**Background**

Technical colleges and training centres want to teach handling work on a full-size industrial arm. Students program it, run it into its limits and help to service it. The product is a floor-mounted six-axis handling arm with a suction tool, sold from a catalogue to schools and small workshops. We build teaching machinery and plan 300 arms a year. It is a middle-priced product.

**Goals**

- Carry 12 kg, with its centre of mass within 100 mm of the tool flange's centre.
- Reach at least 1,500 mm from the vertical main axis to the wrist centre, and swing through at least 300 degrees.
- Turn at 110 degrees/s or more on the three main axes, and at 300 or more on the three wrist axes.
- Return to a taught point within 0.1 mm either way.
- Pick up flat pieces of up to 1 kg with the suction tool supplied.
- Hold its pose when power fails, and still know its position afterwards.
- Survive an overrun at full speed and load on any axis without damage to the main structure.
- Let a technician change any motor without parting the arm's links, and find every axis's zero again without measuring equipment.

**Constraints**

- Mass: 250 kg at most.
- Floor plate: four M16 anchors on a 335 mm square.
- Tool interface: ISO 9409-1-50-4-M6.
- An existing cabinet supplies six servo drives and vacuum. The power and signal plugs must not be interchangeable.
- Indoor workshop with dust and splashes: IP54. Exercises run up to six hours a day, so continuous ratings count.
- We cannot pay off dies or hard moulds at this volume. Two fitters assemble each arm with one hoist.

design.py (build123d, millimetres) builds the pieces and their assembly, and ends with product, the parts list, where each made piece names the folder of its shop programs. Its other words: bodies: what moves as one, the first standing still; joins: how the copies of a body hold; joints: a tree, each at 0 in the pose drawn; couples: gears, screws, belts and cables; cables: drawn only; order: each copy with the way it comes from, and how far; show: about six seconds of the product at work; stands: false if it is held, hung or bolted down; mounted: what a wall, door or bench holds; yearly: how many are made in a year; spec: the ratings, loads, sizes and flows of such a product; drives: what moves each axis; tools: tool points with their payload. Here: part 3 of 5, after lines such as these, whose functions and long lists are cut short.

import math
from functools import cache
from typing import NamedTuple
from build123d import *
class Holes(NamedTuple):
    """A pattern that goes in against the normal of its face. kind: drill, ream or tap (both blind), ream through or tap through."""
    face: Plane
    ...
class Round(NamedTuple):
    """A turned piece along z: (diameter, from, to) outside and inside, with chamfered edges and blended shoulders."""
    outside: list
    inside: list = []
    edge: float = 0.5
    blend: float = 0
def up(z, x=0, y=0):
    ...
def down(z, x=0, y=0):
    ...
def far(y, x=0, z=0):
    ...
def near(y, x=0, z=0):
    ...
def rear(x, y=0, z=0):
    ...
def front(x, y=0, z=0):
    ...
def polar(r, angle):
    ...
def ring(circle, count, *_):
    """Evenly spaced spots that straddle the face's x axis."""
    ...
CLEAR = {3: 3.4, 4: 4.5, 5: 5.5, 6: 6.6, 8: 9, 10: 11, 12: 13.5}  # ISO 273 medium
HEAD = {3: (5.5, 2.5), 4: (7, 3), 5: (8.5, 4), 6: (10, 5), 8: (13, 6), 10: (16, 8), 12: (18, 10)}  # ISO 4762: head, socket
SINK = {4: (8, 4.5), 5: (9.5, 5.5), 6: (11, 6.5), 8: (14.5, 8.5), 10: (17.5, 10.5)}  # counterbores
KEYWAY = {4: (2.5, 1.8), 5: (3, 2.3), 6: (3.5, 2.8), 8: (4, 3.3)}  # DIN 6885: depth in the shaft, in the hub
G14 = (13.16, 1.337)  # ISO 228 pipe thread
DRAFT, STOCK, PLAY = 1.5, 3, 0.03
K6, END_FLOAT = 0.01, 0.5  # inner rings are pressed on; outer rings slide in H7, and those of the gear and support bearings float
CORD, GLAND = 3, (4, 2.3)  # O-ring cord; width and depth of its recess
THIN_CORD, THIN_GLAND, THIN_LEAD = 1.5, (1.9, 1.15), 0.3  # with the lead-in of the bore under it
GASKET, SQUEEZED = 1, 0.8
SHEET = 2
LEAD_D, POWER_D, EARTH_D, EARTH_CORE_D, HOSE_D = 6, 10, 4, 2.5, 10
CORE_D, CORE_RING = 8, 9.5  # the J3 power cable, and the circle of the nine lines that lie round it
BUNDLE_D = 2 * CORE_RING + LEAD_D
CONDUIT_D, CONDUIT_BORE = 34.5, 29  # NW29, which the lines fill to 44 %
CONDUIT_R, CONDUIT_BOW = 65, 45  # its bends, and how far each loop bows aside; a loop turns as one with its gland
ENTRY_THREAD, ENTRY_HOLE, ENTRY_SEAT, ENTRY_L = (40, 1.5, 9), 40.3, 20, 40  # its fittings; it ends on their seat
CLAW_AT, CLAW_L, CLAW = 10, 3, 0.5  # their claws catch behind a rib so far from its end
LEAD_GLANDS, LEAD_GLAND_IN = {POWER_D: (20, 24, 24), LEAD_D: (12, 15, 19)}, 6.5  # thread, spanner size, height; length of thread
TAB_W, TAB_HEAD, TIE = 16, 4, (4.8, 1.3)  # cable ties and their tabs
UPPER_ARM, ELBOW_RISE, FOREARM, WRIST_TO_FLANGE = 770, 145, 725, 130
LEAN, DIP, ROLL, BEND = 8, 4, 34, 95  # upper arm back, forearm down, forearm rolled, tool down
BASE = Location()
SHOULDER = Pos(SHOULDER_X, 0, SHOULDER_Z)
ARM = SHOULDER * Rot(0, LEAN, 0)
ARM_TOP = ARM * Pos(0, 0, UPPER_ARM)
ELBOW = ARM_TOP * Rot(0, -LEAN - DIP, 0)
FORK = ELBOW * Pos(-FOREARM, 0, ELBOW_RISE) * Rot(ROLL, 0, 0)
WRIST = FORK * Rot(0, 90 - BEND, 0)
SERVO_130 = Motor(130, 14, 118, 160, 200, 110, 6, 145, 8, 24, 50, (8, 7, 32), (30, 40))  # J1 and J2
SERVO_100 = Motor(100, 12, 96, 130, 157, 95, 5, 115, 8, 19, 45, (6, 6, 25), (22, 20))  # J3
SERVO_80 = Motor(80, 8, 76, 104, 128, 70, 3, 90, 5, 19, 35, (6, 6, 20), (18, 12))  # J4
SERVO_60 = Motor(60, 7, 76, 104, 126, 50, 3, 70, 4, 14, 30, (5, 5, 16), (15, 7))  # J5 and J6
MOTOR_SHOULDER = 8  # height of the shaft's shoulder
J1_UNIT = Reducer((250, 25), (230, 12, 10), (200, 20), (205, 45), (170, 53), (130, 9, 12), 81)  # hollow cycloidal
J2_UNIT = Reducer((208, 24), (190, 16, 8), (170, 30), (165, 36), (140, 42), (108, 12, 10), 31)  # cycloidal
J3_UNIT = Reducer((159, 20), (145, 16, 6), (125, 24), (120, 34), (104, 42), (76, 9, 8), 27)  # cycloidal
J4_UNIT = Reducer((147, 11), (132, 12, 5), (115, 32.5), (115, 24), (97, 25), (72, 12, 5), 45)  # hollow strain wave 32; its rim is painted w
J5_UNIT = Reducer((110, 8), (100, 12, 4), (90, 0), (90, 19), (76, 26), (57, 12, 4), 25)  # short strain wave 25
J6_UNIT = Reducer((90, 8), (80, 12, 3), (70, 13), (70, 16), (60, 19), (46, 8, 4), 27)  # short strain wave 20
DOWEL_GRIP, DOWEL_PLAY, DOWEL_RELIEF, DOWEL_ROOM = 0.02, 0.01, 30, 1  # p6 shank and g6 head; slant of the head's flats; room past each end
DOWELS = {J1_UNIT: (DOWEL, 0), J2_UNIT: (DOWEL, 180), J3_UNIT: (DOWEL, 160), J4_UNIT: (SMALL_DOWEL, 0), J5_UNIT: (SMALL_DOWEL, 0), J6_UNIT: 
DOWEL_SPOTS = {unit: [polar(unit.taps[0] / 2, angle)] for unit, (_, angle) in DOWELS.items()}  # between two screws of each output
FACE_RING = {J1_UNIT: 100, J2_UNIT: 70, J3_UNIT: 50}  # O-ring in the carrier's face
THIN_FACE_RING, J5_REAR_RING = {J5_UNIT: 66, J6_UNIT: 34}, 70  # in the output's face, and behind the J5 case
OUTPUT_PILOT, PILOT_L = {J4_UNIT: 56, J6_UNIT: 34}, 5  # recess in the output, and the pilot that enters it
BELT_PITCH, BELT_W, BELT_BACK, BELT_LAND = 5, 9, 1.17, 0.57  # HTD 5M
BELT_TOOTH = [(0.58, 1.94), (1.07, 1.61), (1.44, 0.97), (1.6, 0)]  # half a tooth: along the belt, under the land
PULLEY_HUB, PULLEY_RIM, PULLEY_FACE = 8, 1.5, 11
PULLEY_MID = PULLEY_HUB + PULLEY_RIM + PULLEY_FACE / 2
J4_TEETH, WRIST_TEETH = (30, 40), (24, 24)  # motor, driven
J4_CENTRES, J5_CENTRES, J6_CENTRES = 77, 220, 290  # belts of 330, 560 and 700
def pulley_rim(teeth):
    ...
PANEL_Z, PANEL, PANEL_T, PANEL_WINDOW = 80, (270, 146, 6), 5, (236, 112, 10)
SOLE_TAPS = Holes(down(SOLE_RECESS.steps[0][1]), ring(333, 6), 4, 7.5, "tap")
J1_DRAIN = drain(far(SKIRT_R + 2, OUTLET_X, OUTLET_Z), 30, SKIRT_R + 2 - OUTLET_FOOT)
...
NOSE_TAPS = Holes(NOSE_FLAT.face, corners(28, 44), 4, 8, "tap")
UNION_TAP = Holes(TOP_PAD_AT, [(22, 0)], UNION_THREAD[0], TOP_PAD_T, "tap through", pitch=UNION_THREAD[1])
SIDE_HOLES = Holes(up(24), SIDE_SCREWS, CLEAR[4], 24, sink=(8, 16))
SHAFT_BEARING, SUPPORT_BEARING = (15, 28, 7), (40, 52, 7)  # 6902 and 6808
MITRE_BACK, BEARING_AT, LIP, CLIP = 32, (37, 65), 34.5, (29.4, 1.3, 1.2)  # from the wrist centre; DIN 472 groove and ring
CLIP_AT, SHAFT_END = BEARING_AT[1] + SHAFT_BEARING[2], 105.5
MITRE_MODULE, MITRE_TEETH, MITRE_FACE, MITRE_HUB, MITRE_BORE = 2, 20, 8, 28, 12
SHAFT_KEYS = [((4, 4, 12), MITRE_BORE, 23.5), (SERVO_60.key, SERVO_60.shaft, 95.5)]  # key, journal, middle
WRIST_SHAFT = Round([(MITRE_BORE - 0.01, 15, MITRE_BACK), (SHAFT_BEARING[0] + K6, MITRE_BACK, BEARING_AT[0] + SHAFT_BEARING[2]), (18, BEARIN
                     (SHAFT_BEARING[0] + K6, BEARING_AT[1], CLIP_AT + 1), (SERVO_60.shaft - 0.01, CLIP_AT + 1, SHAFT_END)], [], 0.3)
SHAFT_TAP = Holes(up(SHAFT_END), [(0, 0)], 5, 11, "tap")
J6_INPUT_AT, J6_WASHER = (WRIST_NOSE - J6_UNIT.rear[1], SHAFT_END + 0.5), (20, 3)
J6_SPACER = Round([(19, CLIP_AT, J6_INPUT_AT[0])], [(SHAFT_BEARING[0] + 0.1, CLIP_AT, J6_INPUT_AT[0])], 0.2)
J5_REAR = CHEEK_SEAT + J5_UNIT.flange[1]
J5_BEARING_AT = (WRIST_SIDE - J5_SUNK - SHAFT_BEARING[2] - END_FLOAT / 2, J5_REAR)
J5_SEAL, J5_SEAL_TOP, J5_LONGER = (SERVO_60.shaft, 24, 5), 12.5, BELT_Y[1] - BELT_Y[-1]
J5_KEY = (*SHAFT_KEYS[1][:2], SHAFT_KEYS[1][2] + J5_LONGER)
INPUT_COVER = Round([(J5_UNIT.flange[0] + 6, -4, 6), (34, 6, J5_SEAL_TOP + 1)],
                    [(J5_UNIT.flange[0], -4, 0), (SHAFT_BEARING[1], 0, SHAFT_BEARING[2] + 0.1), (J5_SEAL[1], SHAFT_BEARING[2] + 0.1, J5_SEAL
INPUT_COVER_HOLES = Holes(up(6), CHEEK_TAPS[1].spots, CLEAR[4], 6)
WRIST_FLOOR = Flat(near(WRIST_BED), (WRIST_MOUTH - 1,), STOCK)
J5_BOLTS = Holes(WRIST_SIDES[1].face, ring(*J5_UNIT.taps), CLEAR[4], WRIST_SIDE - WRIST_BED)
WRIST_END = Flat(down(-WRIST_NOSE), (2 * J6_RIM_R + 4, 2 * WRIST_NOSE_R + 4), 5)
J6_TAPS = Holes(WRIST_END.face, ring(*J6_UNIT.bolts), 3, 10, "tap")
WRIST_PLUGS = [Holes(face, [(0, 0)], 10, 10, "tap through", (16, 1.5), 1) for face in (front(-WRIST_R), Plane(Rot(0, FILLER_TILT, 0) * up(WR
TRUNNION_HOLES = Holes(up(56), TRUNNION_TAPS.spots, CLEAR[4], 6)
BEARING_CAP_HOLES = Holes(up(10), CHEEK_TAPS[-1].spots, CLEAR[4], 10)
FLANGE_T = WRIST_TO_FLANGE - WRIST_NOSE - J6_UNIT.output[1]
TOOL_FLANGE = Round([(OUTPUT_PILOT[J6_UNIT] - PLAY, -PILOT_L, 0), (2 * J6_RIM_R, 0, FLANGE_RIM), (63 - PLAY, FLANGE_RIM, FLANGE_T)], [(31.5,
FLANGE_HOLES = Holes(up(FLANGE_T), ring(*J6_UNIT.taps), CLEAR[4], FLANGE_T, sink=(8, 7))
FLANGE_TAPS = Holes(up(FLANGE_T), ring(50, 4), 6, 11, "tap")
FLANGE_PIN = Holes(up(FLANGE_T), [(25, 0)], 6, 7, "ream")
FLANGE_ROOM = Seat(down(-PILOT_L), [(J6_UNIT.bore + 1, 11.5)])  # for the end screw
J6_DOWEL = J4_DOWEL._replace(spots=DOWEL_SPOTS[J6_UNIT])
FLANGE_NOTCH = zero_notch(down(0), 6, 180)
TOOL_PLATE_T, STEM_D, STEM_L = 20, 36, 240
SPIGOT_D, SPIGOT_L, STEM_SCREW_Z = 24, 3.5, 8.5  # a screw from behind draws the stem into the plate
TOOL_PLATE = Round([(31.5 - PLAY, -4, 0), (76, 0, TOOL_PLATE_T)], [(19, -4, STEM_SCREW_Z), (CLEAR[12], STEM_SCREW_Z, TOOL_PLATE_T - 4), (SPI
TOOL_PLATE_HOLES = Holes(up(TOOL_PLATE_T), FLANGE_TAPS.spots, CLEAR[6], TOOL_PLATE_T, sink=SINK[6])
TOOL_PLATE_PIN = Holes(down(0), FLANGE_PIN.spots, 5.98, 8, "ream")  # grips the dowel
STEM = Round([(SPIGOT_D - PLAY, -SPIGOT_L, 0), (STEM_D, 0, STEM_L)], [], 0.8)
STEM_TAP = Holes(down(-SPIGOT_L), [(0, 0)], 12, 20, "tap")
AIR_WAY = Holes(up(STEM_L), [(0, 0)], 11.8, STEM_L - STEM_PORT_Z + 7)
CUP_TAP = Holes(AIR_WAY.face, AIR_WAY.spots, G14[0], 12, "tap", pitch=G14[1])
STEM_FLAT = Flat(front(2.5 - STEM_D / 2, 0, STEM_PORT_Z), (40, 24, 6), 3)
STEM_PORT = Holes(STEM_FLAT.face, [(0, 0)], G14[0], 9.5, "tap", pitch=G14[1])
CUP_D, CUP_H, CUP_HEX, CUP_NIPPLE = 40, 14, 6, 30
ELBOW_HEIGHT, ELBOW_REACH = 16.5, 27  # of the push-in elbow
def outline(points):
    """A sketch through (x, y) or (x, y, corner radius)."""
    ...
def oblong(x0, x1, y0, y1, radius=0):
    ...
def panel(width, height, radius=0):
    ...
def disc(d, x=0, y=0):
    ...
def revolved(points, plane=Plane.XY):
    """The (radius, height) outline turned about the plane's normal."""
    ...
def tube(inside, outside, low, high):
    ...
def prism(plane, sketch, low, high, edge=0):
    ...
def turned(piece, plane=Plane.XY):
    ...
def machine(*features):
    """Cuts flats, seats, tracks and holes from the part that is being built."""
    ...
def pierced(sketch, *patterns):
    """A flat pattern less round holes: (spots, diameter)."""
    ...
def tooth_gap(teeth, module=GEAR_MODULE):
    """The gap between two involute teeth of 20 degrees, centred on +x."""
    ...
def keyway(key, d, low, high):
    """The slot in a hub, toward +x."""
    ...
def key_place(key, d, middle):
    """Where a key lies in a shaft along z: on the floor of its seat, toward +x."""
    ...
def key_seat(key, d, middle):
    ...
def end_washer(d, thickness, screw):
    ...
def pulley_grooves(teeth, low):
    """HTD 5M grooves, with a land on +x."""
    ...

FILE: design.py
def make_input_cover():
    with BuildPart() as cover:
        add(turned(INPUT_COVER))
        machine(INPUT_COVER_HOLES)
    return cover.part


def make_wrist_shaft():
    with BuildPart() as shaft:
        add(turned(WRIST_SHAFT))
        add([key_seat(*key) for key in SHAFT_KEYS], mode=Mode.SUBTRACT)
        machine(SHAFT_TAP)
    return shaft.part


def make_j6_spacer():
    with BuildPart() as spacer:
        add(turned(J6_SPACER))
    return spacer.part


def make_j6_washer():
    return end_washer(*J6_WASHER, SHAFT_TAP.d)


def make_tool_flange():
    with BuildPart() as flange:
        add(turned(TOOL_FLANGE))
        machine(FLANGE_HOLES, FLANGE_TAPS, FLANGE_PIN)
        machine(FLANGE_ROOM, J6_DOWEL, FLANGE_NOTCH)
    return flange.part


def make_tool_plate():
    with BuildPart() as plate:
        add(turned(TOOL_PLATE))
        machine(TOOL_PLATE_HOLES, TOOL_PLATE_PIN)
    return plate.part


def make_stem():
    with BuildPart() as stem:
        add(turned(STEM))
        machine(STEM_TAP, AIR_WAY, CUP_TAP, STEM_FLAT, STEM_PORT)
    return stem.part


# ================================================================ bought parts

def hexagon(across_flats):
    with BuildSketch() as sketch:
        RegularPolygon(across_flats / 2, 6, major_radius=False)
    return sketch.sketch


@cache
def make_screw(d, length):
    """ISO 4762"""
    head, socket = HEAD[d]
    with BuildPart() as screw:
        add(revolved([(0, -length), (0.38 * d, -length), (d / 2, 0.12 * d - length), (d / 2, 0), (head / 2, 0), (head / 2, 0.9 * d), (head / 2 - 0.1 * d, d), (0, d)]))
        extrude(up(d) * hexagon(socket), -0.55 * d, mode=Mode.SUBTRACT)
    return screw.part


def make_set_screw(d, length):
    """ISO 4026"""
    with BuildPart() as screw:
        add(turned(Round([(d, -length, 0)], edge=0.1 * d)))
        extrude(hexagon(d / 2), -length / 2, mode=Mode.SUBTRACT)
    return screw.part


def make_screw_plug(d, collar, length, socket):
    """DIN 908"""
    with BuildPart() as plug:
        add(turned(Round([(d, -length, 0), (collar, 0, 0.1 * d + 2)])))
        extrude(up(0.1 * d + 2) * hexagon(socket), -0.4 * d, mode=Mode.SUBTRACT)
    return plug.part


def make_dowel(d, length):
    return turned(Round([(d, 0, length)], edge=0.1 * d))


def pin_blank(pin):
    return Round([(pin.shank + DOWEL_GRIP, -pin.depth, 0), (pin.head - DOWEL_PLAY, 0, pin.height)], [], pin.lead)


def diamond(pin):
    """The corners of the four flats, clockwise."""
    slope = math.tan(math.radians(DOWEL_RELIEF))
    tip = math.sqrt(pin.head ** 2 - pin.land ** 2) / 2 + pin.land / 2 / slope
    return [(0, tip), (tip * slope, 0), (0, -tip), (-tip * slope, 0)]


def make_diamond_pin(pin):
    """After DIN 6321 C."""
    with BuildPart() as part:
        add(turned(pin_blank(pin)))
        extrude(disc(3 * pin.head) - outline(diamond(pin)[::-1]), pin.height, mode=Mode.SUBTRACT)
    return part.part


def make_key(key):
    """DIN 6885 A"""
    with BuildPart() as part:
        with BuildSketch():
            SlotOverall(key[2], key[0])
        extrude(amount=key[1])
    return part.part


def make_o_ring(bore, cord=CORD):
    with BuildPart() as seal:
        Torus((bore + cord) / 2, cord / 2)
    return seal.part


def make_washer(bore, outside, thickness):
    return tube(bore + 0.3, outside, 0, thickness)


def make_lip_seal(size):
    """Open toward +z."""
    r, outer, w = size[0] / 2, size[1] / 2, size[2]
    return revolved([(r + 1, 0), (outer, 0), (outer, w), (outer - 2, w), (outer - 2, 2), (r + 3, 2), (r + 3, w - 1), (r + 1, w - 1), (r, w - 2.5), (r + 1, 2)])


def bearing_split(size):
    return size[0] + 0.32 * (size[1] - size[0])


def make_inner_ring(size):
    return turned(Round([(bearing_split(size), 0, size[2])], [(size[0], 0, size[2])], 0.3))


def make_outer_ring(size):
    """With balls and seals, which stand 0.3 back from its faces."""
    r, rim, outer, w = bearing_split(size) / 2 + 0.05, size[1] / 2 - 0.16 * (size[1] - size[0]), size[1] / 2, size[2]
    return revolved([(r, 0.3), (rim, 0.3), (rim, 0), (outer - 0.3, 0), (outer, 0.3), (outer, w - 0.3), (outer - 0.3, w), (rim, w), (rim, w - 0.3), (r, w - 0.3)])


def make_circlip():
    """DIN 472"""
    with BuildPart() as clip:
        with BuildSketch():
            Circle(CLIP[0] / 2)
            with Locations((0, -0.4)):
                Circle(CLIP[0] / 2 - 2.5, mode=Mode.SUBTRACT)
            with Locations((-4.6, -11.4), (4.6, -11.4)):
                Circle(2)
                Circle(1, mode=Mode.SUBTRACT)
            with Locations((0, -13)):
                Rectangle(5.4, 8, mode=Mode.SUBTRACT)
        extrude(amount=CLIP[2])
    return clip.part


def conduit_socket(bore):
    """The outline of a fitting's mouth, whose claws lock in the conduit's ribs; it ends at the given radius."""
    r, claw = CONDUIT_D / 2, ENTRY_SEAT + CLAW_AT
    return [(r + 4.5, ENTRY_SEAT - 4), (r + 4.5, ENTRY_L, 3), (r, ENTRY_L), (r, claw + CLAW_L), (r - CLAW, claw), (r, claw), (r, ENTRY_SEAT), (bore, ENTRY_SEAT)]


def entry_stud(bore, top):
    """Thread and hexagon of a conduit's fitting; top: the rest of its outline."""
    r, end = ENTRY_THREAD[0] / 2, -ENTRY_THREAD[2]
    with BuildPart() as stud:
        add(revolved([(bore, end), (r, end), (r, 0), *top]))
        extrude(pierced(hexagon(46), ([(0, 0)], 2 * r - 1)), 8)
    return stud.part


def make_conduit_gland():
    """Its split insert seals and grips each line; it is drawn with one bore for all"""
    bore, grip = CONDUIT_BORE / 2, BUNDLE_D / 2 + 0.05
    mouth = conduit_socket(grip)
    return entry_stud(bore, [(mouth[0][0], 0), *mouth[1:], (grip, ENTRY_SEAT - 10), (bore, ENTRY_SEAT - 12)])


SWIVEL_RACE = [(17, 12), (19, 12), (19, 6)]  # without its balls and seal


def make_swivel_body():
    top = ENTRY_SEAT - 4.2
    return entry_stud(CONDUIT_BORE / 2, [(22, 0), (22, top), (SWIVEL_RACE[0][0], top), *SWIVEL_RACE, (CONDUIT_BORE / 2, SWIVEL_RACE[-1][1])])


def make_swivel_socket():
    bore, race = CONDUIT_BORE / 2, [(r - 0.1, z - math.copysign(0.1, z - 9)) for r, z in SWIVEL_RACE[::-1]]
    return revolved([(bore, race[0][1]), *race, (race[-1][0], ENTRY_SEAT - 4), *conduit_socket(bore)])


def make_conduit(span, first, second):
    """Two legs along z and the bow between them; of the corrugation, only the groove for each fitting's claws is drawn"""
    with BuildPart() as conduit:
        with BuildLine() as path:
            FilletPolyline((0, 0, -first), (0, 0, 0), (span / 2, CONDUIT_BOW, 0), (span, 0, 0), (span, 0, -second), radius=CONDUIT_R)
        sweep(up(-first) * pierced(disc(CONDUIT_D), ([(0, 0)], CONDUIT_BORE)), path.wire())
        with Locations((0, 0, -first), (span, 0, -second)):
            add(tube(CONDUIT_D - 2 * CLAW - 0.2, CONDUIT_D + 1, CLAW_AT, CLAW_AT + CLAW_L), mode=Mode.SUBTRACT)
    return conduit.part


def make_lead_gland(d):
    """With its seal and dome nut drawn tight on the lead."""
    thread, size, height = LEAD_GLANDS[d]
    bore = d / 2 + 0.05
    with BuildPart() as gland:
        add(revolved([(bore, -LEAD_GLAND_IN), (thread / 2, -LEAD_GLAND_IN), (thread / 2, height, thread / 5), (bore, height)]))
        add([prism(Plane.XY, pierced(hexagon(size), ([(0, 0)], thread - 1)), low, high) for low, high in ((0, 4), (6, height - 6))])
    return gland.part


def make_p_clip():
    """Band and liner are one piece"""
    with BuildPart() as clip:
        with BuildSketch(Plane.XZ):
            add([disc(2 * CLIP_RISE, -P_CLIP_REACH, CLIP_RISE), oblong(-P_CLIP_REACH, P_CLIP_W / 2, 0, 2 * P_CLIP_T)])
            add(disc(BUNDLE_D + 0.1, -P_CLIP_REACH, CLIP_RISE), mode=Mode.SUBTRACT)
        extrude(amount=P_CLIP_W / 2, both=True)
        machine(Holes(up(2 * P_CLIP_T), [(0, 0)], 5.3, 2 * P_CLIP_T))
    return clip.part


def make_gland_nut():
    return prism(Plane.XY, pierced(hexagon(46), ([(0, 0)], ENTRY_THREAD[0])), -SHEET - 5, -SHEET)


def make_tie(bundle):
    """Drawn tight round a tab's tongue and the cables (x, y, diameter) that lie on it."""
    width, thickness = TIE
    with BuildPart() as tie:
        for grow, mode in ((thickness, Mode.ADD), (0, Mode.SUBTRACT)):
            with BuildSketch():
                add([disc(d + 2 * grow, x, y) for x, y, d in [*bundle, *[(side * TAB_W / 2, -SHEET / 2, SHEET) for side in (-1, 1)]]])
                make_hull()
            extrude(amount=width / 2, both=True, mode=mode)
        add(prism(near(-SHEET - 0.2), panel(8, 7.9, 1.6), 0, 5.6))
    return tie.part


def make_buffer(size):
    d, height, stud, length = size
    return revolved([(0, -length), (stud / 2, -length), (stud / 2, 0), (d / 2, 0), (d / 2, height, 3), (0, height)])


def make_block_buffer():
    with BuildPart() as block:
        extrude(panel(*ELBOW_BUFFER[:2]), ELBOW_BUFFER[2])
        machine(ELBOW_BUFFER_HOLES)
    return block.part


def make_stop_sleeve():
    """Stretched over its pin."""
    return tube(*J1_SLEEVE, 0, J1_STOP_OUT)


def make_eye_bolt():
    """DIN 580 M8"""
    with BuildPart() as eye:
        add(revolved([(0, -13), (4, -13), (4, 0), (10, 0), (10, 2), (6, 7), (0, 7)]))
        with Locations((0, 0, 18)):
            Torus(14, 4, rotation=(90, 0, 0))
    return eye.part


def make_union():
    with BuildPart() as union:
        add(turned(Round([(UNION_THREAD[0], -14, 0), (17, 0, 17), (14, 17, 20)], [(6.1, -14, -4), (4, -4, 5), (10.1, 5, 20)], 0.4)))
        extrude(pierced(hexagon(19), ([(0, 0)], 16)), 6)
    return union.part


def make_air_elbow():
    """The hose goes in from +x; stud, swivelling body and collar are one piece"""
    mouth = rear(0, 0, ELBOW_HEIGHT)
    with BuildPart() as elbow:
        add(turned(Round([(G14[0], -7, 0), (15.5, 0, ELBOW_HEIGHT)])))
        extrude(hexagon(16), 5.5)
        add(turned(Round([(18, -9, ELBOW_REACH - 3), (14, ELBOW_REACH - 3, ELBOW_REACH)], edge=1), mouth))
        add([prism(Plane.XY, disc(7), -7, ELBOW_HEIGHT), prism(mouth, disc(7.5), -4, 6), prism(mouth, disc(10.1), 6, ELBOW_REACH)], mode=Mode.SUBTRACT)
    return elbow.part


CUP_BARB = [(5.5, 3), (6.3, 3), (5.5, 5.4)]


def make_cup_fitting():
    with BuildPart() as fitting:
        add(revolved([(3, -9.5), (G14[0] / 2, -9.5), (G14[0] / 2, 0), (5.5, 0), *[(r, CUP_NIPPLE + z) for r, z in CUP_BARB], (5.5, CUP_NIPPLE + 6), (3, CUP_NIPPLE + 6)]))
        extrude(pierced(hexagon(17), ([(0, 0)], 8)), CUP_HEX)
    return fitting.part


def make_cup():
    r, h = CUP_D / 2, CUP_H
    with BuildPart() as cup:
        add(revolved([(5.5, 0), (8.3, 0), (8.3, 4.8), (14.9, h - 5.7), (r, h - 0.7), (r, h), (13.2, h - 3.7), (5.5, h - 3.7), *CUP_BARB[::-1]]))
        with Locations((0, 0, h - 3)), PolarLocations(r / 2, 6):  # pads that keep the work from being drawn in
            Box(5.6, 1.6, 2.2)
    return cup.part


def make_socket(kind):
    """Bulkhead housing with its insert and two locking levers."""
    width, height, radius = SOCKET_CUTOUTS[kind]
    with BuildPart() as socket:
        extrude(pierced(panel(SOCKET_W, kind.screws + 10, 4), (SOCKET_HOLES[kind], CLEAR[4])), SOCKET_T)
        extrude(panel(SOCKET_W, kind.screws - 10, 5), 28)
        extrude(up(28) * panel(width - 1, height - 2, radius), -10, mode=Mode.SUBTRACT)
        extrude(panel(width - 1, height - 1, radius), -SOCKET_BACK)
        if kind.pins:
            with Locations((0, 0, 21)), GridLocations(*kind.spacing, *kind.poles):
                Cylinder(1.25, 8)
        else:
            add(prism(Plane.XY, panel(26, height - 16, 2), 17, 26))
            with Locations((0, 0, 26)), GridLocations(*kind.spacing, *kind.poles):
                Hole(0.9, 6)
        for side in (-1, 1):
            add(prism(rear(0, side * (height / 2 - 11), 17), panel(12, 16, 4), -SOCKET_W / 2 - 3, SOCKET_W / 2 + 3))
    return socket.part


def make_earth_bar():
    """Its terminals' screws are one piece with it"""
    width, length, height = EARTH_BAR
    with BuildPart() as bar:
        extrude(pierced(panel(width, length), (EARTH_BAR_HOLES, 5.3)), height)
        for y in EARTH_WAYS:
            add(prism(up(height, 0, y), disc(5.5), 0, 3))
            add([prism(up(height, 0, y), panel(6, 1), 1.8, 3), prism(rear(0, y, height / 2), disc(EARTH_WAY_D), -width / 2, width / 2)], mode=Mode.SUBTRACT)
    return bar.part


def make_standoff():
    return tube(3, STANDOFF_D, 0, STANDOFF_L)


def make_toothed_washer():
    """DIN 6797 A 5.3"""
    with BuildPart() as washer:
        with BuildSketch():
            add(pierced(disc(10), ([(0, 0)], 5.3)))
            with PolarLocations(5, 8):
                Rectangle(2.4, 1.4, mode=Mode.SUBTRACT)
        extrude(amount=TOOTHED_T)
    return washer.part


def make_earth_lug():
    with BuildPart() as lug:
        extrude(pierced(disc(10), ([(0, 0)], 5.3)), 1)
        extrude(oblong(-12, -4, -2, 2), 1)
        add(prism(rear(0, 0, 2.5), disc(5), -20, -10))
    return lug.part


# ---------------------------------------------------------------- servo motors: the shaft looks along +z, the plugs along +x

def motor_section(motor, inset=0):
    """A square whose corners are fluted for the screws."""
    half, r = motor.frame / 2 - inset, HEAD[motor.screw][0] / 2 + 1
    flute = motor.pcd / 2 / math.sqrt(2) - r
    corner = [(half, flute - 2), (half - 2, flute), (flute, flute, r - 1), (flute, half - 2), (flute - 2, half)]
    return outline([(*tuple(Vector(p[0], p[1]).rotate(Axis.Z, 90 * k))[:2], *p[2:]) for k in range(4) for p in corner])


def motor_plugs(motor):
    """Where the power plug and the encoder plug stand: height along z, and top along x."""
    return [(-(motor.stator + motor.brake) / 2, motor.frame / 2 + motor.plug[1]), (-(motor.brake + motor.length) / 2, motor.frame / 2 + motor.plug[1])]


def motor_plug(motor, k, foot):
    (z, top), width = motor_plugs(motor)[k], motor.plug[0]
    if motor.plug[1] < 15:
        return prism(rear(0, 0, z), panel(width, width, 2), foot, top)
    r = (width - 4 * k) / 2
    return revolved([(0, foot), (r - 2, foot), (r - 2, top - 16), (r, top - 16), (r, top - 6), (r - 4, top - 5), (r - 5, top), (0, top)], rear(0, 0, z))


def motor_key_at(motor):
    return motor.key, motor.shaft, motor.reach - motor.key[2] / 2 - 3.5


def motor_end_thread(motor):
    return {SERVO_130: 8, SERVO_100: 6}.get(motor)


def make_motor_stator(motor):
    with BuildPart() as stator:
        extrude(pierced(panel(motor.frame, motor.frame, motor.screw), (ring(motor.pcd, 4), CLEAR[motor.screw])), -motor.flange)
        extrude(motor_section(motor), -motor.stator)
        extrude(disc(motor.pilot - PLAY), motor.pilot_height)
        add([prism(Plane.XY, disc(0.55 * motor.frame), 4 - motor.stator, -motor.flange - 4), prism(Plane.XY, disc(motor.shaft + 6.1), -motor.stator, motor.pilot_height)], mode=Mode.SUBTRACT)
    return stator.part


def make_motor_brake(motor):
    middle = motor_plugs(motor)[0][0]
    with BuildPart() as brake:
        add(prism(Plane.XY, motor_section(motor, 0.6), -motor.brake, -motor.stator))
        add(motor_plug(motor, 0, motor.frame / 2 - 2))
        add([prism(Plane.XY, disc(0.7 * motor.frame), middle - 2.3, middle + 2.3), prism(Plane.XY, disc(motor.shaft + 6.1), -motor.brake, -motor.stator)], mode=Mode.SUBTRACT)
    return brake.part


def make_motor_encoder(motor):
    half = 0.43 * motor.frame
    cut = motor.pcd / math.sqrt(2) - HEAD[motor.screw][0] - half - 2
    octagon = [(half, cut), (cut, half), (-cut, half), (-half, cut), (-half, -cut), (-cut, -half), (cut, -half), (half, -cut)]
    with BuildPart() as encoder:
        add(prism(Plane.XY, outline(octagon), -motor.length, -motor.brake))
        chamfer(encoder.edges().group_by(Axis.Z)[0], 0.035 * motor.frame)
        add(motor_plug(motor, 1, half - 2))
        add(prism(Plane.XY, disc(0.55 * motor.frame), 6 - motor.length, -motor.brake), mode=Mode.SUBTRACT)
    return encoder.part


def make_motor_rotor(motor):
    """Shaft with its magnets, brake disc and code disc."""
    neck, disc_z, code_z = motor.shaft + 6, motor_plugs(motor)[0][0], -motor.brake - 8
    steps = [(0.45 * motor.frame, code_z - 2, code_z), (neck, code_z, disc_z - 2), (0.7 * motor.frame - 2, disc_z - 2, disc_z + 2), (neck, disc_z + 2, 4.2 - motor.stator),
             (0.55 * motor.frame - 1, 4.2 - motor.stator, -motor.flange - 4.2), (neck, -motor.flange - 4.2, MOTOR_SHOULDER), (motor.shaft - 0.01, MOTOR_SHOULDER, motor.reach)]
    with BuildPart() as rotor:
        add(turned(Round(steps)))
        add(key_seat(*motor_key_at(motor)), mode=Mode.SUBTRACT)
        if d := motor_end_thread(motor):
            machine(Holes(up(motor.reach), [(0, 0)], d, 2.5 * d))
    return rotor.part

# ---------------------------------------------------------------- reducers: case, output and input, without their teeth, bearings and seals

def thin_groove(ring_d, top):
    return tube(ring_d, ring_d + 2 * THIN_GLAND[0], top - THIN_GLAND[1], top)


def make_reducer_case(unit):
    rear_z = -unit.rear[1]
    outside = [(unit.rear[0] - PLAY, rear_z, 0), (unit.flange[0] - PLAY, 0, unit.flange[1]), (unit.front[0] - PLAY, unit.flange[1], unit.front[1])]
    inside = [(max(unit.bore, 0.5 * unit.rear[0] * (unit in (J2_UNIT, J3_UNIT))), rear_z, rear_z + 5), (unit.output[0] + 0.1, rear_z + 5, unit.front[1])]
    with BuildPart() as case:
        add(turned(Round([step for step in outside if step[1] < step[2]], inside, 0.6)))
        machine(Holes(up(unit.flange[1]), ring(*unit.bolts), CLEAR[unit.bolts[2]], unit.flange[1]))
        if unit is J5_UNIT:
            add(thin_groove(J5_REAR_RING, THIN_GLAND[1]), mode=Mode.SUBTRACT)
        if unit is J4_UNIT:
            add(tube(J4_SEAM[0], unit.flange[0], 0, J4_SEAM[1]), mode=Mode.SUBTRACT)
    return case.part


def output_taps(unit):
    return Holes(up(unit.output[1]), ring(*unit.taps), unit.taps[2], 2.2 * unit.taps[2], "tap through")


def make_reducer_output(unit):
    low, (d, top) = 5.1 - unit.rear[1], unit.output
    floor, pin = top - PILOT_L - 1, DOWELS[unit][0]
    inside = [(unit.bore, low, floor), (OUTPUT_PILOT[unit], floor, top)] if unit in OUTPUT_PILOT else [(unit.bore, low, top)]
    with BuildPart() as output:
        add(turned(Round([(d - PLAY, low, top)], inside, 0.6)))
        machine(output_taps(unit), Holes(up(top), DOWEL_SPOTS[unit], pin.head, pin.height + DOWEL_ROOM))
        if unit in FACE_RING:
            add(tube(FACE_RING[unit] - 0.5, FACE_RING[unit] - 0.5 + 2 * GLAND[0], top - GLAND[1], top), mode=Mode.SUBTRACT)
        if unit in THIN_FACE_RING:
            add(thin_groove(THIN_FACE_RING[unit], top), mode=Mode.SUBTRACT)
    return output.part


SUN_TAPS = Holes(up(0), GEAR_HOLES.spots, 6, 7, "tap through")
J4_INPUT_TAPS = Holes(down(J4_INPUT.outside[0][1]), J4_PULLEY_HOLES.spots, 4, 9, "tap through")
INPUT_WEB = 20  # between the motor shaft and the head of the input gear's screw


def make_sun():
    with BuildPart() as sun:
        add(turned(SUN))
        machine(SUN_TAPS)
    return sun.part


def make_input_gear(motor, unit, length):
    """Comes with its reducer, bored for the motor; in the motor's coordinates."""
    d, bottom = motor_end_thread(motor), motor.reach + 1
    outside = [(motor.shaft + 20, MOTOR_SHOULDER, bottom + 8), (unit.bore - 1, bottom + 8, length)]
    inside = [(motor.shaft, MOTOR_SHOULDER, bottom), (CLEAR[d], bottom, bottom + INPUT_WEB), (SINK[d][0], bottom + INPUT_WEB, length)]
    with BuildPart() as gear:
        add(turned(Round(outside, inside)))
        add(keyway(motor.key, motor.shaft, MOTOR_SHOULDER, bottom), mode=Mode.SUBTRACT)
    return gear.part


def make_j4_input():
    with BuildPart() as shaft:
        add(turned(J4_INPUT))
        machine(J4_INPUT_TAPS)
    return shaft.part


def make_j5_input():
    """Along z from the wrist centre, with a journal on each side of the wave generator."""
    (first, second), journal, width = J5_BEARING_AT, SHAFT_BEARING[0] + K6, SHAFT_BEARING[2]
    steps = [(journal, first, first + width), (18, first + width, 50), (J5_UNIT.bore - 0.1, 50, second - 2), (18, second - 2, second),
             (journal, second, second + width + 1), (SERVO_60.shaft - 0.01, second + width + 1, SHAFT_END + J5_LONGER)]
    with BuildPart() as shaft:
        add(turned(Round(steps, edge=0.3)))
        add(key_seat(*J5_KEY), mode=Mode.SUBTRACT)
    return shaft.part


def make_j6_input():
    """Along z from the wrist centre."""
    with BuildPart() as hub:
        add(turned(Round([(J6_UNIT.bore - 0.1, *J6_INPUT_AT)], [(SERVO_60.shaft, *J6_INPUT_AT)])))
        add(keyway(SERVO_60.key, SERVO_60.shaft, *J6_INPUT_AT), mode=Mode.SUBTRACT)
    return hub.part


# ---------------------------------------------------------------- belts, pulleys and mitre gears

SET_SCREW_L = 6
MITRE_SCREW_Z = 27.5


def key_top(key, d):
    return d / 2 - KEYWAY[key[0]][0] + key[1]


def pulley_tap(motor):
    return Holes(rear(motor.shaft / 2 + 9, 0, PULLEY_HUB / 2), [(0, 0)], 5, 7.5, "tap through")


def make_pulley(teeth, motor, flanged=True):
    """A motor's pulley guides the belt between two flanges. The driven one has none, so that the belt slides on."""
    d, hub = 2 * pulley_rim(teeth), motor.shaft + 18
    low = PULLEY_HUB + PULLEY_RIM
    high = low + PULLEY_FACE
    steps = [(hub, 0, PULLEY_HUB), (d + 5, PULLEY_HUB, low), (d, low, high), (d + 5, high, high + PULLEY_RIM)] if flanged else [(hub, 0, low), (d, low, high)]
    with BuildPart() as pulley:
        add(turned(Round(steps, [(motor.shaft, 0, steps[-1][2])], 0.3)))
        add(pulley_grooves(teeth, low), mode=Mode.SUBTRACT)
        add(keyway(motor.key, motor.shaft, 0, steps[-1][2]), mode=Mode.SUBTRACT)
        machine(pulley_tap(motor))
    return pulley.part


def belt_run(teeth, centres):
    """Pitch radii, the slant of the straight runs, and their length."""
    r1, r2 = [n * BELT_PITCH / (2 * math.pi) for n in teeth]
    slant = math.asin((r1 - r2) / centres)
    return r1, r2, slant, centres * math.cos(slant)


def belt_lands(teeth, centres):
    """The angles at which both pulleys must have a land to mesh with the belt."""
    r1, r2, slant, run = belt_run(teeth, centres)
    return 90 - math.degrees(slant), 90 - math.degrees(slant - run % BELT_PITCH / r2)


def make_belt(teeth, centres):
    """Round the motor's pulley at the origin and the driven one on +x."""
    r1, r2, slant, run = belt_run(teeth, centres)
    wrap = r2 * (math.pi - 2 * slant)
    loop = 2 * run + wrap + r1 * (math.pi + 2 * slant)
    count = round(loop / BELT_PITCH)

    def spot(s, h):
        if s < run:
            return (r1 + h) * math.sin(slant) + s * math.cos(slant), (r1 + h) * math.cos(slant) - s * math.sin(slant)
        if s < run + wrap:
            turn = math.pi / 2 - slant - (s - run) / r2
            return centres + (r2 + h) * math.cos(turn), (r2 + h) * math.sin(turn)
        if s < 2 * run + wrap:
            x, y = spot(2 * run + wrap - s - 1e-9, h)
            return x, -y
        turn = slant - math.pi / 2 - (s - 2 * run - wrap) / r1
        return (r1 + h) * math.cos(turn), (r1 + h) * math.sin(turn)

    tooth = [(-u, depth) for u, depth in BELT_TOOTH[::-1]] + BELT_TOOTH
    first, second = spot(0, BELT_BACK), spot(run, BELT_BACK)
    with BuildPart() as belt:
        with BuildSketch():
            with BuildLine():
                Line(first, second)
                ThreePointArc(second, (centres + r2 + BELT_BACK, 0), (second[0], -second[1]))
                Line((second[0], -second[1]), (first[0], -first[1]))
                ThreePointArc((first[0], -first[1]), (-r1 - BELT_BACK, 0), first)
            make_face()
            add(Face(Wire.make_polygon([spot((k + 0.5) * loop / count + u, -BELT_LAND - depth) for k in range(count) for u, depth in tooth][::-1])), mode=Mode.SUBTRACT)
        extrude(amount=BELT_W)
    return belt.part


MITRE_TAP = Holes(rear(MITRE_HUB / 2, 0, MITRE_SCREW_Z), [(0, 0)], 4, 7, "tap through")


def make_mitre_gear():
    """The pitch cone's apex is the origin. The curved teeth are drawn straight"""
    r, h = MITRE_MODULE * MITRE_TEETH / 2, MITRE_MODULE / math.sqrt(2)
    inner = 1 - MITRE_FACE / (r * math.sqrt(2))
    front_z = inner * (r + 1.6 * h)
    blank = [(MITRE_BORE / 2, front_z), (inner * (r - 1.6 * h), front_z), (inner * (r + h), inner * (r - h)), (r + h, r - h), (r - 2 * h, r + 2 * h),
             (MITRE_HUB / 2, r + 2 * h), (MITRE_HUB / 2, MITRE_BACK), (MITRE_BORE / 2, MITRE_BACK)]
    with BuildPart() as gap:
        loft([Plane((0, 0, 2 * r * size), (1, 0, -1), (1, 0, 1)) * tooth_gap(MITRE_TEETH * math.sqrt(2), MITRE_MODULE * size) for size in (inner - 0.05, 1.05)], ruled=True)
    with BuildPart() as gear:
        add(revolved(blank))
        add([gap.part.rotate(Axis.Z, (k + 0.5) * 360 / MITRE_TEETH) for k in range(MITRE_TEETH)], mode=Mode.SUBTRACT)
        add(keyway(SHAFT_KEYS[0][0], MITRE_BORE, 0, MITRE_BACK), mode=Mode.SUBTRACT)
        machine(MITRE_TAP)
    return gear.part


# ================================================================ where things sit

def at(frame, plane, turn=0):
    return frame * plane.location * Rot(0, 0, turn)


def spots_of(frame, holes, lift=0):
    return [frame * holes.face.location * Pos(x, y, lift) for x, y in holes.spots]


def sunk(frame, holes):
    """On the floors of the counterbores."""
    return spots_of(frame, holes, -holes.sink[1])


FLIP = Rot(180, 0, 0)
J4_LANDS = belt_lands(J4_TEETH, J4_CENTRES)

PANEL_PLACE = at(BASE, PANEL_AT)
LID_PLACE = PANEL_PLACE * Pos(LID_Y, 0, PANEL_T + SQUEEZED)
LID_INSIDE = LID_PLACE * Pos(0, 0, SHEET) * FLIP
BOARD_PLACE = LID_INSIDE * Pos(0, 0, STANDOFF_L)
SOCKET_PLACES = [PANEL_PLACE * Pos(socket.y, 0, PANEL_T) for socket in SOCKETS]
EARTH_BAR_PLACE = PANEL_PLACE * Pos(*EARTH_BAR_AT) * Rot(0, 180, 0)
EARTH_PLACES = [at(BASE, BASE_EARTH_TAP.face, 90), at(ARM, ARM_BOSS_FLATS[1].face, -90)]
TOOTHED_PLACES = [*[place * Pos(0, 0, z) for place in EARTH_PLACES for z in (0, EARTH_STACK - TOOTHED_T)], *[EARTH_BAR_PLACE * Pos(*spot, EARTH_BAR[2]) for spot in EARTH_BAR_HOLES]]
CLIP_PLACE = at(ARM, ARM_BOSS_FLATS[0].face)
J1_PLACE = at(BASE, down(J1_SEAT_Z))
J2_PLACE = at(SHOULDER, far(J2_SEAT_Y))
J2_OUTPUT = at(ARM, far(J2_SEAT_Y))
J3_PLACE = at(ELBOW, far(J3_SEAT_Y))
J3_OUTPUT = at(ARM_TOP, far(J3_SEAT_Y))
J4_PLACE = at(ELBOW, J4_FLAT.face)
J4_OUTPUT = at(FORK, front(FOREARM + J4_SEAT_X))
J4_INPUT_PLACE = J4_PLACE * Rot(0, 0, 90 + J4_LANDS[1])
J4_PULLEY_PLACE = J4_INPUT_PLACE * Pos(0, 0, J4_INPUT.outside[0][1]) * FLIP
COLLAR_PLACE = J4_PLACE * Pos(0, 0, J4_UNIT.flange[1])
J4_HUB_PLACE = J4_OUTPUT * Pos(0, 0, J4_UNIT.output[1])
NECK_PLACE = J4_HUB_PLACE * Pos(0, 0, J4_HUB_L)
J4_PLATE_PLACE = at(ELBOW, J4_POST_FLAT.face)
J5_PLACE = at(FORK, near(CHEEK_SEAT + J5_UNIT.flange[1]))
J5_OUTPUT = at(WRIST, near(CHEEK_SEAT + J5_UNIT.flange[1]))
J5_SHAFT = at(FORK, far(0))
CROSS_SHAFT = at(FORK, near(0))
J6_SHAFT = at(WRIST, down(0), BEND - 180 / MITRE_TEETH)
TRUNNION_PLACE = at(WRIST, near(0))
J6_PLACE = at(WRIST, WRIST_END.face)
FLANGE_PLACE = J6_PLACE * Pos(0, 0, J6_UNIT.output[1])
TOOL_PLACE = FLANGE_PLACE * Pos(0, 0, FLANGE_T)
STEM_PLACE = TOOL_PLACE * Pos(0, 0, TOOL_PLATE_T)
AIR_ELBOW_PLACE = at(STEM_PLACE, STEM_FLAT.face, 90)
CUP_PLACE = STEM_PLACE * Pos(0, 0, STEM_L)
GEAR_PLACE = Pos(0, 0, GEAR_Z)
J1_STOP_PLACE = at(BASE, J1_STOP_PAD.face)
BUFFER_PLACES = [at(BASE, taps.face) for taps in BUFFER_TAPS.values()]
COVER_PLACE = at(ELBOW, J3_MOTOR_FLAT.face)
HOOD_PLACE = at(ELBOW, HOOD_FLAT.face)
J3_STOP_PLACE = ELBOW * Pos(0, 0, J3_STOP_Z)
ELBOW_BUFFER_PLACES = [at(J3_STOP_PLACE, seat) for seat in J3_NOSE_SEATS]
INPUT_COVER_PLACE = at(FORK, far(J5_REAR))
SIDE_PLACES = {side: at(FORK, SIDE_TAPS[side].face) for side in CHEEKS}
LEDGE_PLACES = {side: at(FORK, LEDGE_FLATS[side].face) for side in CHEEKS}
CAP_PLACES = [at(BASE, DUCT_FLAT.face), at(ARM, HUB_OUTER.face), at(ARM, TOP_OUTER.face), at(ELBOW, PORT_AT)]
ENTRY_PLACES = [place * Pos(0, 0, SHEET) for place in CAP_PLACES]
GLAND_PLACES, SWIVEL_PLACES = ENTRY_PLACES[::3], ENTRY_PLACES[1:3]  # each conduit is fast at one end, and swivels on the joint's axis at the other
LOOP_Y = CAP_Y + SHEET + ENTRY_L + CONDUIT_R  # where the conduits run across
BASE_TAB_PLACE = at(BASE, front(BASE_TAB_TAPS.face.origin.X + SHEET, 0, PANEL_Z)) * Pos(0, -BASE_TAB.gap)
NECK_TAB_PLACE = at(FORK, rear(FORK_INSIDE - SHEET), -45) * Pos(0, -NECK_TAB.gap)
GREASE_PLACES = [*sunk(BASE, J1_PLUG), *spots_of(BASE, J2_PLUG), *spots_of(ELBOW, J3_PLUG), *[place for holes in WRIST_PLUGS for place in sunk(WRIST, holes)]]
DRAIN_PLACES = [place for frame, (holes, _) in ((BASE, J1_DRAIN), (ARM, J2_DRAIN), (ARM, J3_DRAIN)) for place in sunk(frame, holes)]
OUTPUTS = {J1_UNIT: J1_PLACE, J2_UNIT: J2_OUTPUT, J3_UNIT: J3_OUTPUT, J4_UNIT: J4_OUTPUT, J5_UNIT: J5_OUTPUT, J6_UNIT: J6_PLACE}

# motor, its place, its shaft's turn against the case, and the body that carries it
MOTORS = {1: (SERVO_130, at(BASE, down(DECK_Z, J1_MOTOR_X), -90), 90, "turret"),
          2: (SERVO_130, at(SHOULDER, far(J2_MOTOR_Y)), 0, "turret"),
          3: (SERVO_100, at(ELBOW, far(J3_MOTOR_Y), -J3_MOTOR_TURN), 0, "elbow"),
          4: (SERVO_80, at(ELBOW, front(J4_PLATE_X + J4_PLATE_T, 0, J4_MOTOR_Z), 90), J4_LANDS[0], "elbow"),
          5: (SERVO_60, LEDGE_PLACES[1] * Rot(0, 0, -90), 90, "forearm"),
          6: (SERVO_60, LEDGE_PLACES[-1] * Rot(0, 0, 90), -90, "forearm")}
CASES = {n: place for n, (_, place, _, _) in MOTORS.items()}
ROTORS = {n: place * Rot(0, 0, turn) for n, (_, place, turn, _) in MOTORS.items()}
PULLEY_PLACES = [*[ROTORS[n] * Pos(0, 0, BELT_Y[side] - CHEEK_SEAT - PULLEY_MID) for n, side in zip((5, 6), CHEEKS)],
                 *[shaft * Pos(0, 0, BELT_Y[side] + PULLEY_MID) * FLIP for shaft, side in zip((J5_SHAFT, CROSS_SHAFT), CHEEKS)]]
J4_MOTOR_PULLEY = ROTORS[4] * Pos(0, 0, J4_PLATE_X + J4_PLATE_T - J4_BELT_X - PULLEY_MID)
WRIST_SHAFTS = [CROSS_SHAFT, J6_SHAFT]
SHAFT_BEARINGS = [frame * Pos(0, 0, z) for frame, both in ((TRUNNION_PLACE, BEARING_AT), (at(WRIST, down(0)), BEARING_AT), (J5_SHAFT, J5_BEARING_AT)) for z in both]


def key_at(frame, key):
    return frame * key_place(*key).location


def set_screw_at(frame, key, d, z):
    return at(frame, rear(key_top(key, d) + SET_SCREW_L, 0, z))


def ring_in(frame, depth=GLAND[1]):
    return frame * Pos(0, 0, -depth / 2)


def tie_at(place, tab):
    return place * Pos(0, 0, tab.length - 2 * TAB_HEAD)


def thin_ring_in(frame):
    return ring_in(frame, THIN_GLAND[1])


def output_face(unit):
    return OUTPUTS[unit] * Pos(0, 0, unit.output[1])


def dowels_at(dowel, frame, holes):
    """Looking into each reducer that takes this size, and out of one more hole; x runs away from the joint's axis."""
    return [output_face(unit) * Rot(0, 0, angle) * Pos(unit.taps[0] / 2, 0) * FLIP for unit, (size, angle) in DOWELS.items() if size == dowel] + spots_of(frame, holes)


def loop_frame(k):
    """From a conduit's swivel toward its gland, and the span between them."""
    a, b = [Vector(place.position.X, LOOP_Y, place.position.Z) for place in (SWIVEL_PLACES[k], GLAND_PLACES[k])]
    return Plane(a, b - a, (0, 1, 0)).location, (b - a).length


def conduit(k):
    frame, span = loop_frame(k)
    return frame * make_conduit(span, *[LOOP_Y - place.position.Y - ENTRY_SEAT for place in (SWIVEL_PLACES[k], GLAND_PLACES[k])])


def motor_screws(n):
    motor = MOTORS[n][0]
    return spots_of(CASES[n], Holes(down(-motor.flange), ring(motor.pcd, 4), motor.screw, 0))


def end_screw(n):
    return [ROTORS[n] * Pos(0, 0, MOTORS[n][0].reach + 1 + INPUT_WEB)]


# each set of cap screws, class 12.9 and set with medium thread-locker: body, thread, length, places
SCREWS = {
    "J1 carrier": ("base", 12, 45, spots_of(BASE, J1_BOLTS)),
    "cable tube": ("base", 4, 12, spots_of(BASE, TUBE_TAPS, TUBE_FLANGE)),
    "base tab": ("base", 4, 8, spots_of(BASE, BASE_TAB_TAPS, SHEET)),
    "sole plate": ("base", 4, 8, spots_of(BASE, SOLE_TAPS, SHEET)),
    "panel": ("base", 5, 12, spots_of(BASE, PANEL_TAPS, SQUEEZED + PANEL_T)),
    "sockets": ("base", 4, 8, spots_of(PANEL_PLACE, SOCKET_TAPS, SOCKET_T)),
    "lid": ("base", 4, 8, spots_of(PANEL_PLACE, LID_TAPS, SQUEEZED + SHEET)),
    "earth bar": ("base", 5, 16, [EARTH_BAR_PLACE * Pos(*spot, EARTH_BAR[2] + TOOTHED_T) for spot in EARTH_BAR_HOLES]),
    "base earth": ("base", 5, 12, [EARTH_PLACES[0] * Pos(0, 0, EARTH_STACK)]),
    "board": ("base", 3, 6, [BOARD_PLACE * Pos(x, y, BOARD_T) for x, y in BOARD_HOLES]),
    "J1 case": ("turret", 10, 35, spots_of(BASE, J1_TAPS, J1_UNIT.flange[1])),
    "J1 motor": ("turret", 8, 25, motor_screws(1)),
    "duct cover": ("turret", 4, 8, spots_of(BASE, DUCT_TAPS, SHEET)),
    "J2 case": ("turret", 8, 35, spots_of(BASE, J2_TAPS, J2_UNIT.flange[1])),
    "J2 motor": ("turret", 8, 25, motor_screws(2)),
    "centre gear": ("J1 centre gear", 6, 20, sunk(GEAR_PLACE, GEAR_HOLES)),
    "pinion": ("J1 rotor", 8, 20, [ROTORS[1] * Pos(0, 0, MOTOR_SHOULDER + PINION_STEP + END_WASHER[1])]),
    "J2 input": ("J2 rotor", 8, 35, end_screw(2)),
    "J2 carrier": ("upper arm", 10, 40, spots_of(ARM, J2_BOLTS)),
    "J3 carrier": ("upper arm", 8, 35, spots_of(ARM, J3_BOLTS)),
    "arm caps": ("upper arm", 4, 8, [place for taps in (HUB_CAP_TAPS, TOP_CAP_TAPS) for place in spots_of(ARM, taps, SHEET)]),
    "hatch": ("upper arm", 4, 8, spots_of(ARM, HATCH_TAPS, SHEET)),
    "clip": ("upper arm", 5, 10, [CLIP_PLACE * Pos(0, 0, 2 * P_CLIP_T)]),
    "arm earth": ("upper arm", 5, 10, [EARTH_PLACES[1] * Pos(0, 0, EARTH_STACK)]),
    "J3 case": ("elbow", 6, 30, spots_of(ELBOW, J3_TAPS, J3_UNIT.flange[1])),
    "J3 motor": ("elbow", 8, 25, motor_screws(3)),
    "J3 stop": ("elbow", 10, 25, sunk(J3_STOP_PLACE, J3_STOP_HOLES)),
    **{f"J3 buffer {k}": ("elbow", 4, 16, sunk(place, ELBOW_BUFFER_HOLES)) for k, place in enumerate(ELBOW_BUFFER_PLACES, 1)},
    "motor cover": ("elbow", 4, 16, spots_of(ELBOW, COVER_TAPS, SQUEEZED + EAR_T - COVER_HOLES.sink[1])),
    "rear cover": ("elbow", 4, 12, spots_of(ELBOW, HOOD_TAPS, SQUEEZED + HOOD_T - HOOD_HOLES.sink[1])),
    "port cap": ("elbow", 4, 8, spots_of(ELBOW, PORT_TAPS, SHEET)),
    "collar": ("elbow", 5, 40, sunk(COLLAR_PLACE, COLLAR_HOLES)),
    "J4 plate": ("elbow", 5, 16, spots_of(ELBOW, J4_POST_TAPS, J4_PLATE_T)),
    "J4 motor": ("elbow", 5, 14, motor_screws(4)),
    "J3 input": ("J3 rotor", 6, 30, end_screw(3)),
    "J4 pulley": ("J4 input", 4, 25, spots_of(J4_PULLEY_PLACE, J4_PULLEY_HOLES)),
    "J4 hub": ("forearm", 5, 35, sunk(J4_HUB_PLACE, J4_HUB_HOLES)),
    "sleeve": ("forearm", 3, 10, spots_of(J4_HUB_PLACE, SLEEVE_TAPS, SLEEVE_FLANGE)),
    "neck": ("forearm", 6, 20, sunk(NECK_PLACE, NECK_HOLES)),
    "fork": ("forearm", 6, 25, [place for k, place in enumerate(spots_of(NECK_PLACE, NECK_TAPS, FORK_BOLTS.depth)) if k not in (2, 3)]),
    "neck tab": ("forearm", 6, 25, spots_of(NECK_PLACE, NECK_TAPS, FORK_BOLTS.depth + SHEET)[2:4]),
    "fork plate": ("forearm", 4, 8, spots_of(FORK, NOSE_TAPS, SHEET)),
    "J5 case": ("forearm", 4, 20, spots_of(INPUT_COVER_PLACE, INPUT_COVER_HOLES)),
    "bearing cap": ("forearm", 4, 16, spots_of(FORK, CHEEK_TAPS[-1], BEARING_CAP_HOLES.depth)),
    "J5 motor": ("forearm", 4, 12, motor_screws(5)),
    "J6 motor": ("forearm", 4, 12, motor_screws(6)),
    "J5 plate": ("forearm", 4, 12, spots_of(FORK, LEDGE_TAPS[1], WRIST_PLATE_T)),
    "J6 plate": ("forearm", 4, 12, spots_of(FORK, LEDGE_TAPS[-1], WRIST_PLATE_T)),
    "J5 cover": ("forearm", 4, 16, spots_of(SIDE_PLACES[1], SIDE_HOLES, SQUEEZED - SIDE_HOLES.sink[1])),
    "J6 cover": ("forearm", 4, 16, spots_of(SIDE_PLACES[-1], SIDE_HOLES, SQUEEZED - SIDE_HOLES.sink[1])),
    "J5 output": ("wrist", 4, 16, spots_of(WRIST, J5_BOLTS._replace(face=WRIST_FLOOR.face))),
    "trunnion": ("wrist", 4, 12, spots_of(TRUNNION_PLACE, TRUNNION_HOLES)),
    "J6 case": ("wrist", 3, 16, spots_of(WRIST, J6_TAPS, J6_UNIT.flange[1])),
    "J6 input": ("J6 shaft", 5, 12, [J6_SHAFT * Pos(0, 0, J6_INPUT_AT[1] + J6_WASHER[1])]),
    "tool flange": ("flange", 4, 20, sunk(FLANGE_PLACE, FLANGE_HOLES)),
    "tool plate": ("flange", 6, 20, sunk(TOOL_PLACE, TOOL_PLATE_HOLES)),
    "stem": ("flange", 12, 25, [at(TOOL_PLACE, down(STEM_SCREW_Z))]),
}
SCREW_SIZES = sorted({entry[1:3] for entry in SCREWS.values()})

def screws(d, length):
    return [place * make_screw(d, length) for _, *size, places in SCREWS.values() if size == [d, length] for place in places]


def screw_names(name):
    """The copies of one set, which are numbered on through all sets of their size."""
    size, before = SCREWS[name][1:3], list(SCREWS)[:list(SCREWS).index(name)]
    first = sum(len(SCREWS[other][3]) for other in before if SCREWS[other][1:3] == size)
    return [f"Screw M{size[0]}x{size[1]}-{first + k + 1}" for k in range(len(SCREWS[name][3]))]


def each(places, piece):
    return [place * piece for place in places]


# ================================================================ the blue hose, and the harness

# the angle of each line round the bundle's middle; the keys are (axis, 0 for power or 1 for the encoder)
TURRET_LEADS = {(1, 0): (POWER_D, 90), (1, 1): (LEAD_D, 270), (2, 0): (POWER_D, 210), (2, 1): (LEAD_D, 150)}
WRIST_LINES = [(6, 1), "air", (6, 0), (5, 0), (5, 1)]
ARM_LINES = {line: 60 + 40 * k for k, line in enumerate([*WRIST_LINES, (4, 1), (4, 0), "earth", (3, 1)])}


class Corner(NamedTuple):
    body: str
    point: Vector
    radius: float = 0  # if a conduit or the bundle sets it


def stations(body, frame, *points):
    """Corners at (x, y, z) or (x, y, z, radius)."""
    return [Corner(body, (frame * Pos(*point[:3])).position, *point[3:]) for point in points]


def mouth(body, place, back):
    """A point before a plug or fitting that looks along +z, and the plug itself."""
    return stations(body, place, (0, 0, back), (0, 0, 0))


def runs(line):
    """The way of each straight run, and the tangent of half the turn at each corner."""
    ways = [(b.point - a.point).normalized() for a, b in zip(line, line[1:])]
    return ways, [0, *[math.tan(math.radians(a.get_angle(b)) / 2) for a, b in zip(ways, ways[1:])], 0]


def beside(trunk, r, angle):
    """The corners of a line that keeps its place in the bundle; angle 0 is +y where the trunk starts."""
    ways, turns = runs(trunk)
    off, line = Vector(0, *polar(r, angle)), []
    for (body, point, radius), turn, before, after in zip(trunk, turns, ways[:1] + ways, ways + ways[-1:]):
        mitre = (before + after).normalized()
        ahead = -off.dot(mitre) / before.dot(mitre)
        off += before * ahead
        line.append(Corner(body, point + off, radius + ahead / turn if radius and turn else 0))
        off -= after * off.dot(after)
    return line


def cable(d, finish, line, bend=4):
    """Straight runs joined by arcs; where no radius is set, it is so many diameters if there is room."""
    ways, turns = runs(line)
    free = [turn * (not corner.radius) for corner, turn in zip(line, turns)]
    room = [((b.point - a.point).length - a.radius * turns[k] - b.radius * turns[k + 1]) / max(free[k] + free[k + 1], 1e-6) for k, (a, b) in enumerate(zip(line, line[1:]))]
    through = [(line[0].body, line[0].point, ways[0])]
    for k, (body, point, radius) in enumerate(line[1:-1], 1):
        leg = (radius or min(bend * d, room[k - 1], room[k])) * turns[k]
        through += [(body, point - ways[k - 1] * leg, ways[k - 1]), (body, point + ways[k] * leg, ways[k])]
    through.append((line[-1].body, line[-1].point, ways[-1]))
    through = [stop for stop, following in zip(through, through[1:]) if (stop[1] - following[1]).length > 1] + through[-1:]
    return {"d": d, "finish": finish, "through": [[body, [round(v, 2) for v in point], [round(v, 4) for v in way]] for body, point, way in through]}


def motor_plug_at(n, k):
    """The power plug (0) or encoder plug (1), looking along +z; the flat plugs of the smallest motor look at the elbow."""
    motor = MOTORS[n][0]
    z, top = motor_plugs(motor)[k]
    if motor is not SERVO_60:
        return at(CASES[n], rear(top, 0, z))
    return FORK * Pos((FORK.inverse() * CASES[n] * Pos(top - 2.5, 0, z)).position) * Rot(0, 90, 0) * Pos(0, 0, motor.plug[0] / 2)


def from_socket(k, row, aside=0, back=30):
    return mouth("base", SOCKET_PLACES[k] * Pos(aside, row, -SOCKET_BACK) * FLIP, back)[::-1]


def from_earth_bar(terminal):
    return mouth("base", at(EARTH_BAR_PLACE, rear(0, EARTH_WAYS[terminal], EARTH_BAR[2] / 2)), 22)[::-1]


def loop(body, k):
    """The corners of a conduit, from its swivel to its gland."""
    frame, span = loop_frame(k)
    return stations(body, frame, *[(x, y, 0, CONDUIT_R) for x, y in ((0, 0), (span / 2, CONDUIT_BOW), (span, 0))])


# The lines are gripped at the base's tab, the turret's glands, the arm's clip, the elbow's gland and the neck's tab.
# Between these lies half a metre or more, so that no joint twists them by more than 360 degrees a metre.
PORT_X, _, PORT_Z = PORT_AT.origin
TO_DUCT = [*stations("base", BASE, (J1_STOP_X + 15, 0, PANEL_Z), (0, 0, PANEL_Z, 60)), *stations("turret", BASE, (0, 0, DUCT_Z, 45), (0, GLAND_SPOTS[POWER_D][0][1], DUCT_Z))]
TO_CLIP = [*TO_DUCT, *loop("turret", 0)[::-1],
           *stations("upper arm", ARM, (0, 108, 0, 30), (0, 108, 60, 60), *[(-P_CLIP_REACH, ARM_BOSS_Y + CLIP_RISE, z, 100) for z in (215, CLIP_Z + 20)])]
TO_ELBOW = [*TO_CLIP, *stations("upper arm", ARM, (-P_CLIP_REACH, 152, 520, 200), (0, 111, 700, 100), (0, 111, UPPER_ARM, 28)),
            *loop("elbow", 1), *stations("elbow", ELBOW, (PORT_X, 50, PORT_Z, 28))]
TO_SLEEVE = [*TO_ELBOW, *stations("elbow", ELBOW, (14, 50, 122, 28), (14, -10, 122, 28), (-62, 0, ELBOW_RISE, 60), (-100, 0, ELBOW_RISE))]  # a slack loop for J4
# Between the base's tie and the connector plate all lines make one loose turn, which lets the plate come 250 mm out to be wired or opened.
SERVICE_LOOP = [TO_DUCT[0], *stations("base", BASE, (250, 0, PANEL_Z, 45), (250, 98, 70, 45), (85, 98, 32, 55), (85, -62, 32, 55), (190, -62, 72))]
LEAD_ORDER, LEAD_PITCH = [(2, 4, 3, 5, 6, 1), (1, 4, 5, 3, 6, 2)], (11, 8)  # the motors' leads behind each socket, from below
LEAD_ROWS = {(n, k): LEAD_PITCH[k] * (row - 2.5) for k in (0, 1) for row, n in enumerate(LEAD_ORDER[k])}
UNION_PLACES = spots_of(PANEL_PLACE, AIR_TAP) + spots_of(FORK, UNION_TAP)

# what lies on each tab's tongue: x, y, diameter
BASE_BUNDLE = [(0, BASE_TAB.gap, BUNDLE_D + 0.1), *[(x, BASE_TAB.gap - z, d + 0.1) for d, angle in TURRET_LEADS.values() for x, z in [polar(TURRET_RING, angle)]]]
NECK_BUNDLE = [(x, y + LEAD_D / 2 + 0.05, LEAD_D + 0.1) for x, y in (polar(TAB_W / 2, 45 * k) for k in range(len(WRIST_LINES)))]


def looped(line):
    """The line, led round the service loop before it comes to the base's tie."""
    _, y, z = line[0].point - SERVICE_LOOP[0].point
    return beside(SERVICE_LOOP, math.hypot(y, z), math.degrees(math.atan2(z, y)))[:0:-1] + line[1:]


def into_elbow(line):
    return beside(TO_ELBOW, CORE_RING, ARM_LINES[line])


def into_fork(line, y, z):
    """Through the neck, along its tab, and up over the J6 motor."""
    on_tab = NECK_BUNDLE[WRIST_LINES.index(line)][:2]
    return [*beside(TO_SLEEVE, CORE_RING, ARM_LINES[line]), *stations("forearm", NECK_TAB_PLACE, (*on_tab, 100), (*on_tab, 6)), *stations("forearm", FORK, (FORK_INSIDE - 30, y, z))]


def out_of_duct(n, k, top):
    """Up through the lead's own gland."""
    d, angle = TURRET_LEADS[n, k]
    line, spot = beside(TO_DUCT, TURRET_RING, angle), GLAND_SPOTS[d][n - 1]
    if n == 2:
        line = [*line[:2], *stations("turret", BASE, (*polar(TURRET_RING, 90 - angle), TUBE_TOP + 12), (*spot, DUCT_Z + 18))]
    return line + stations("turret", BASE, (*spot, top))


def lug_mouth(k):
    return mouth(("base", "upper arm")[k], at(EARTH_PLACES[k], front(-20, 0, 3.1)), 14)
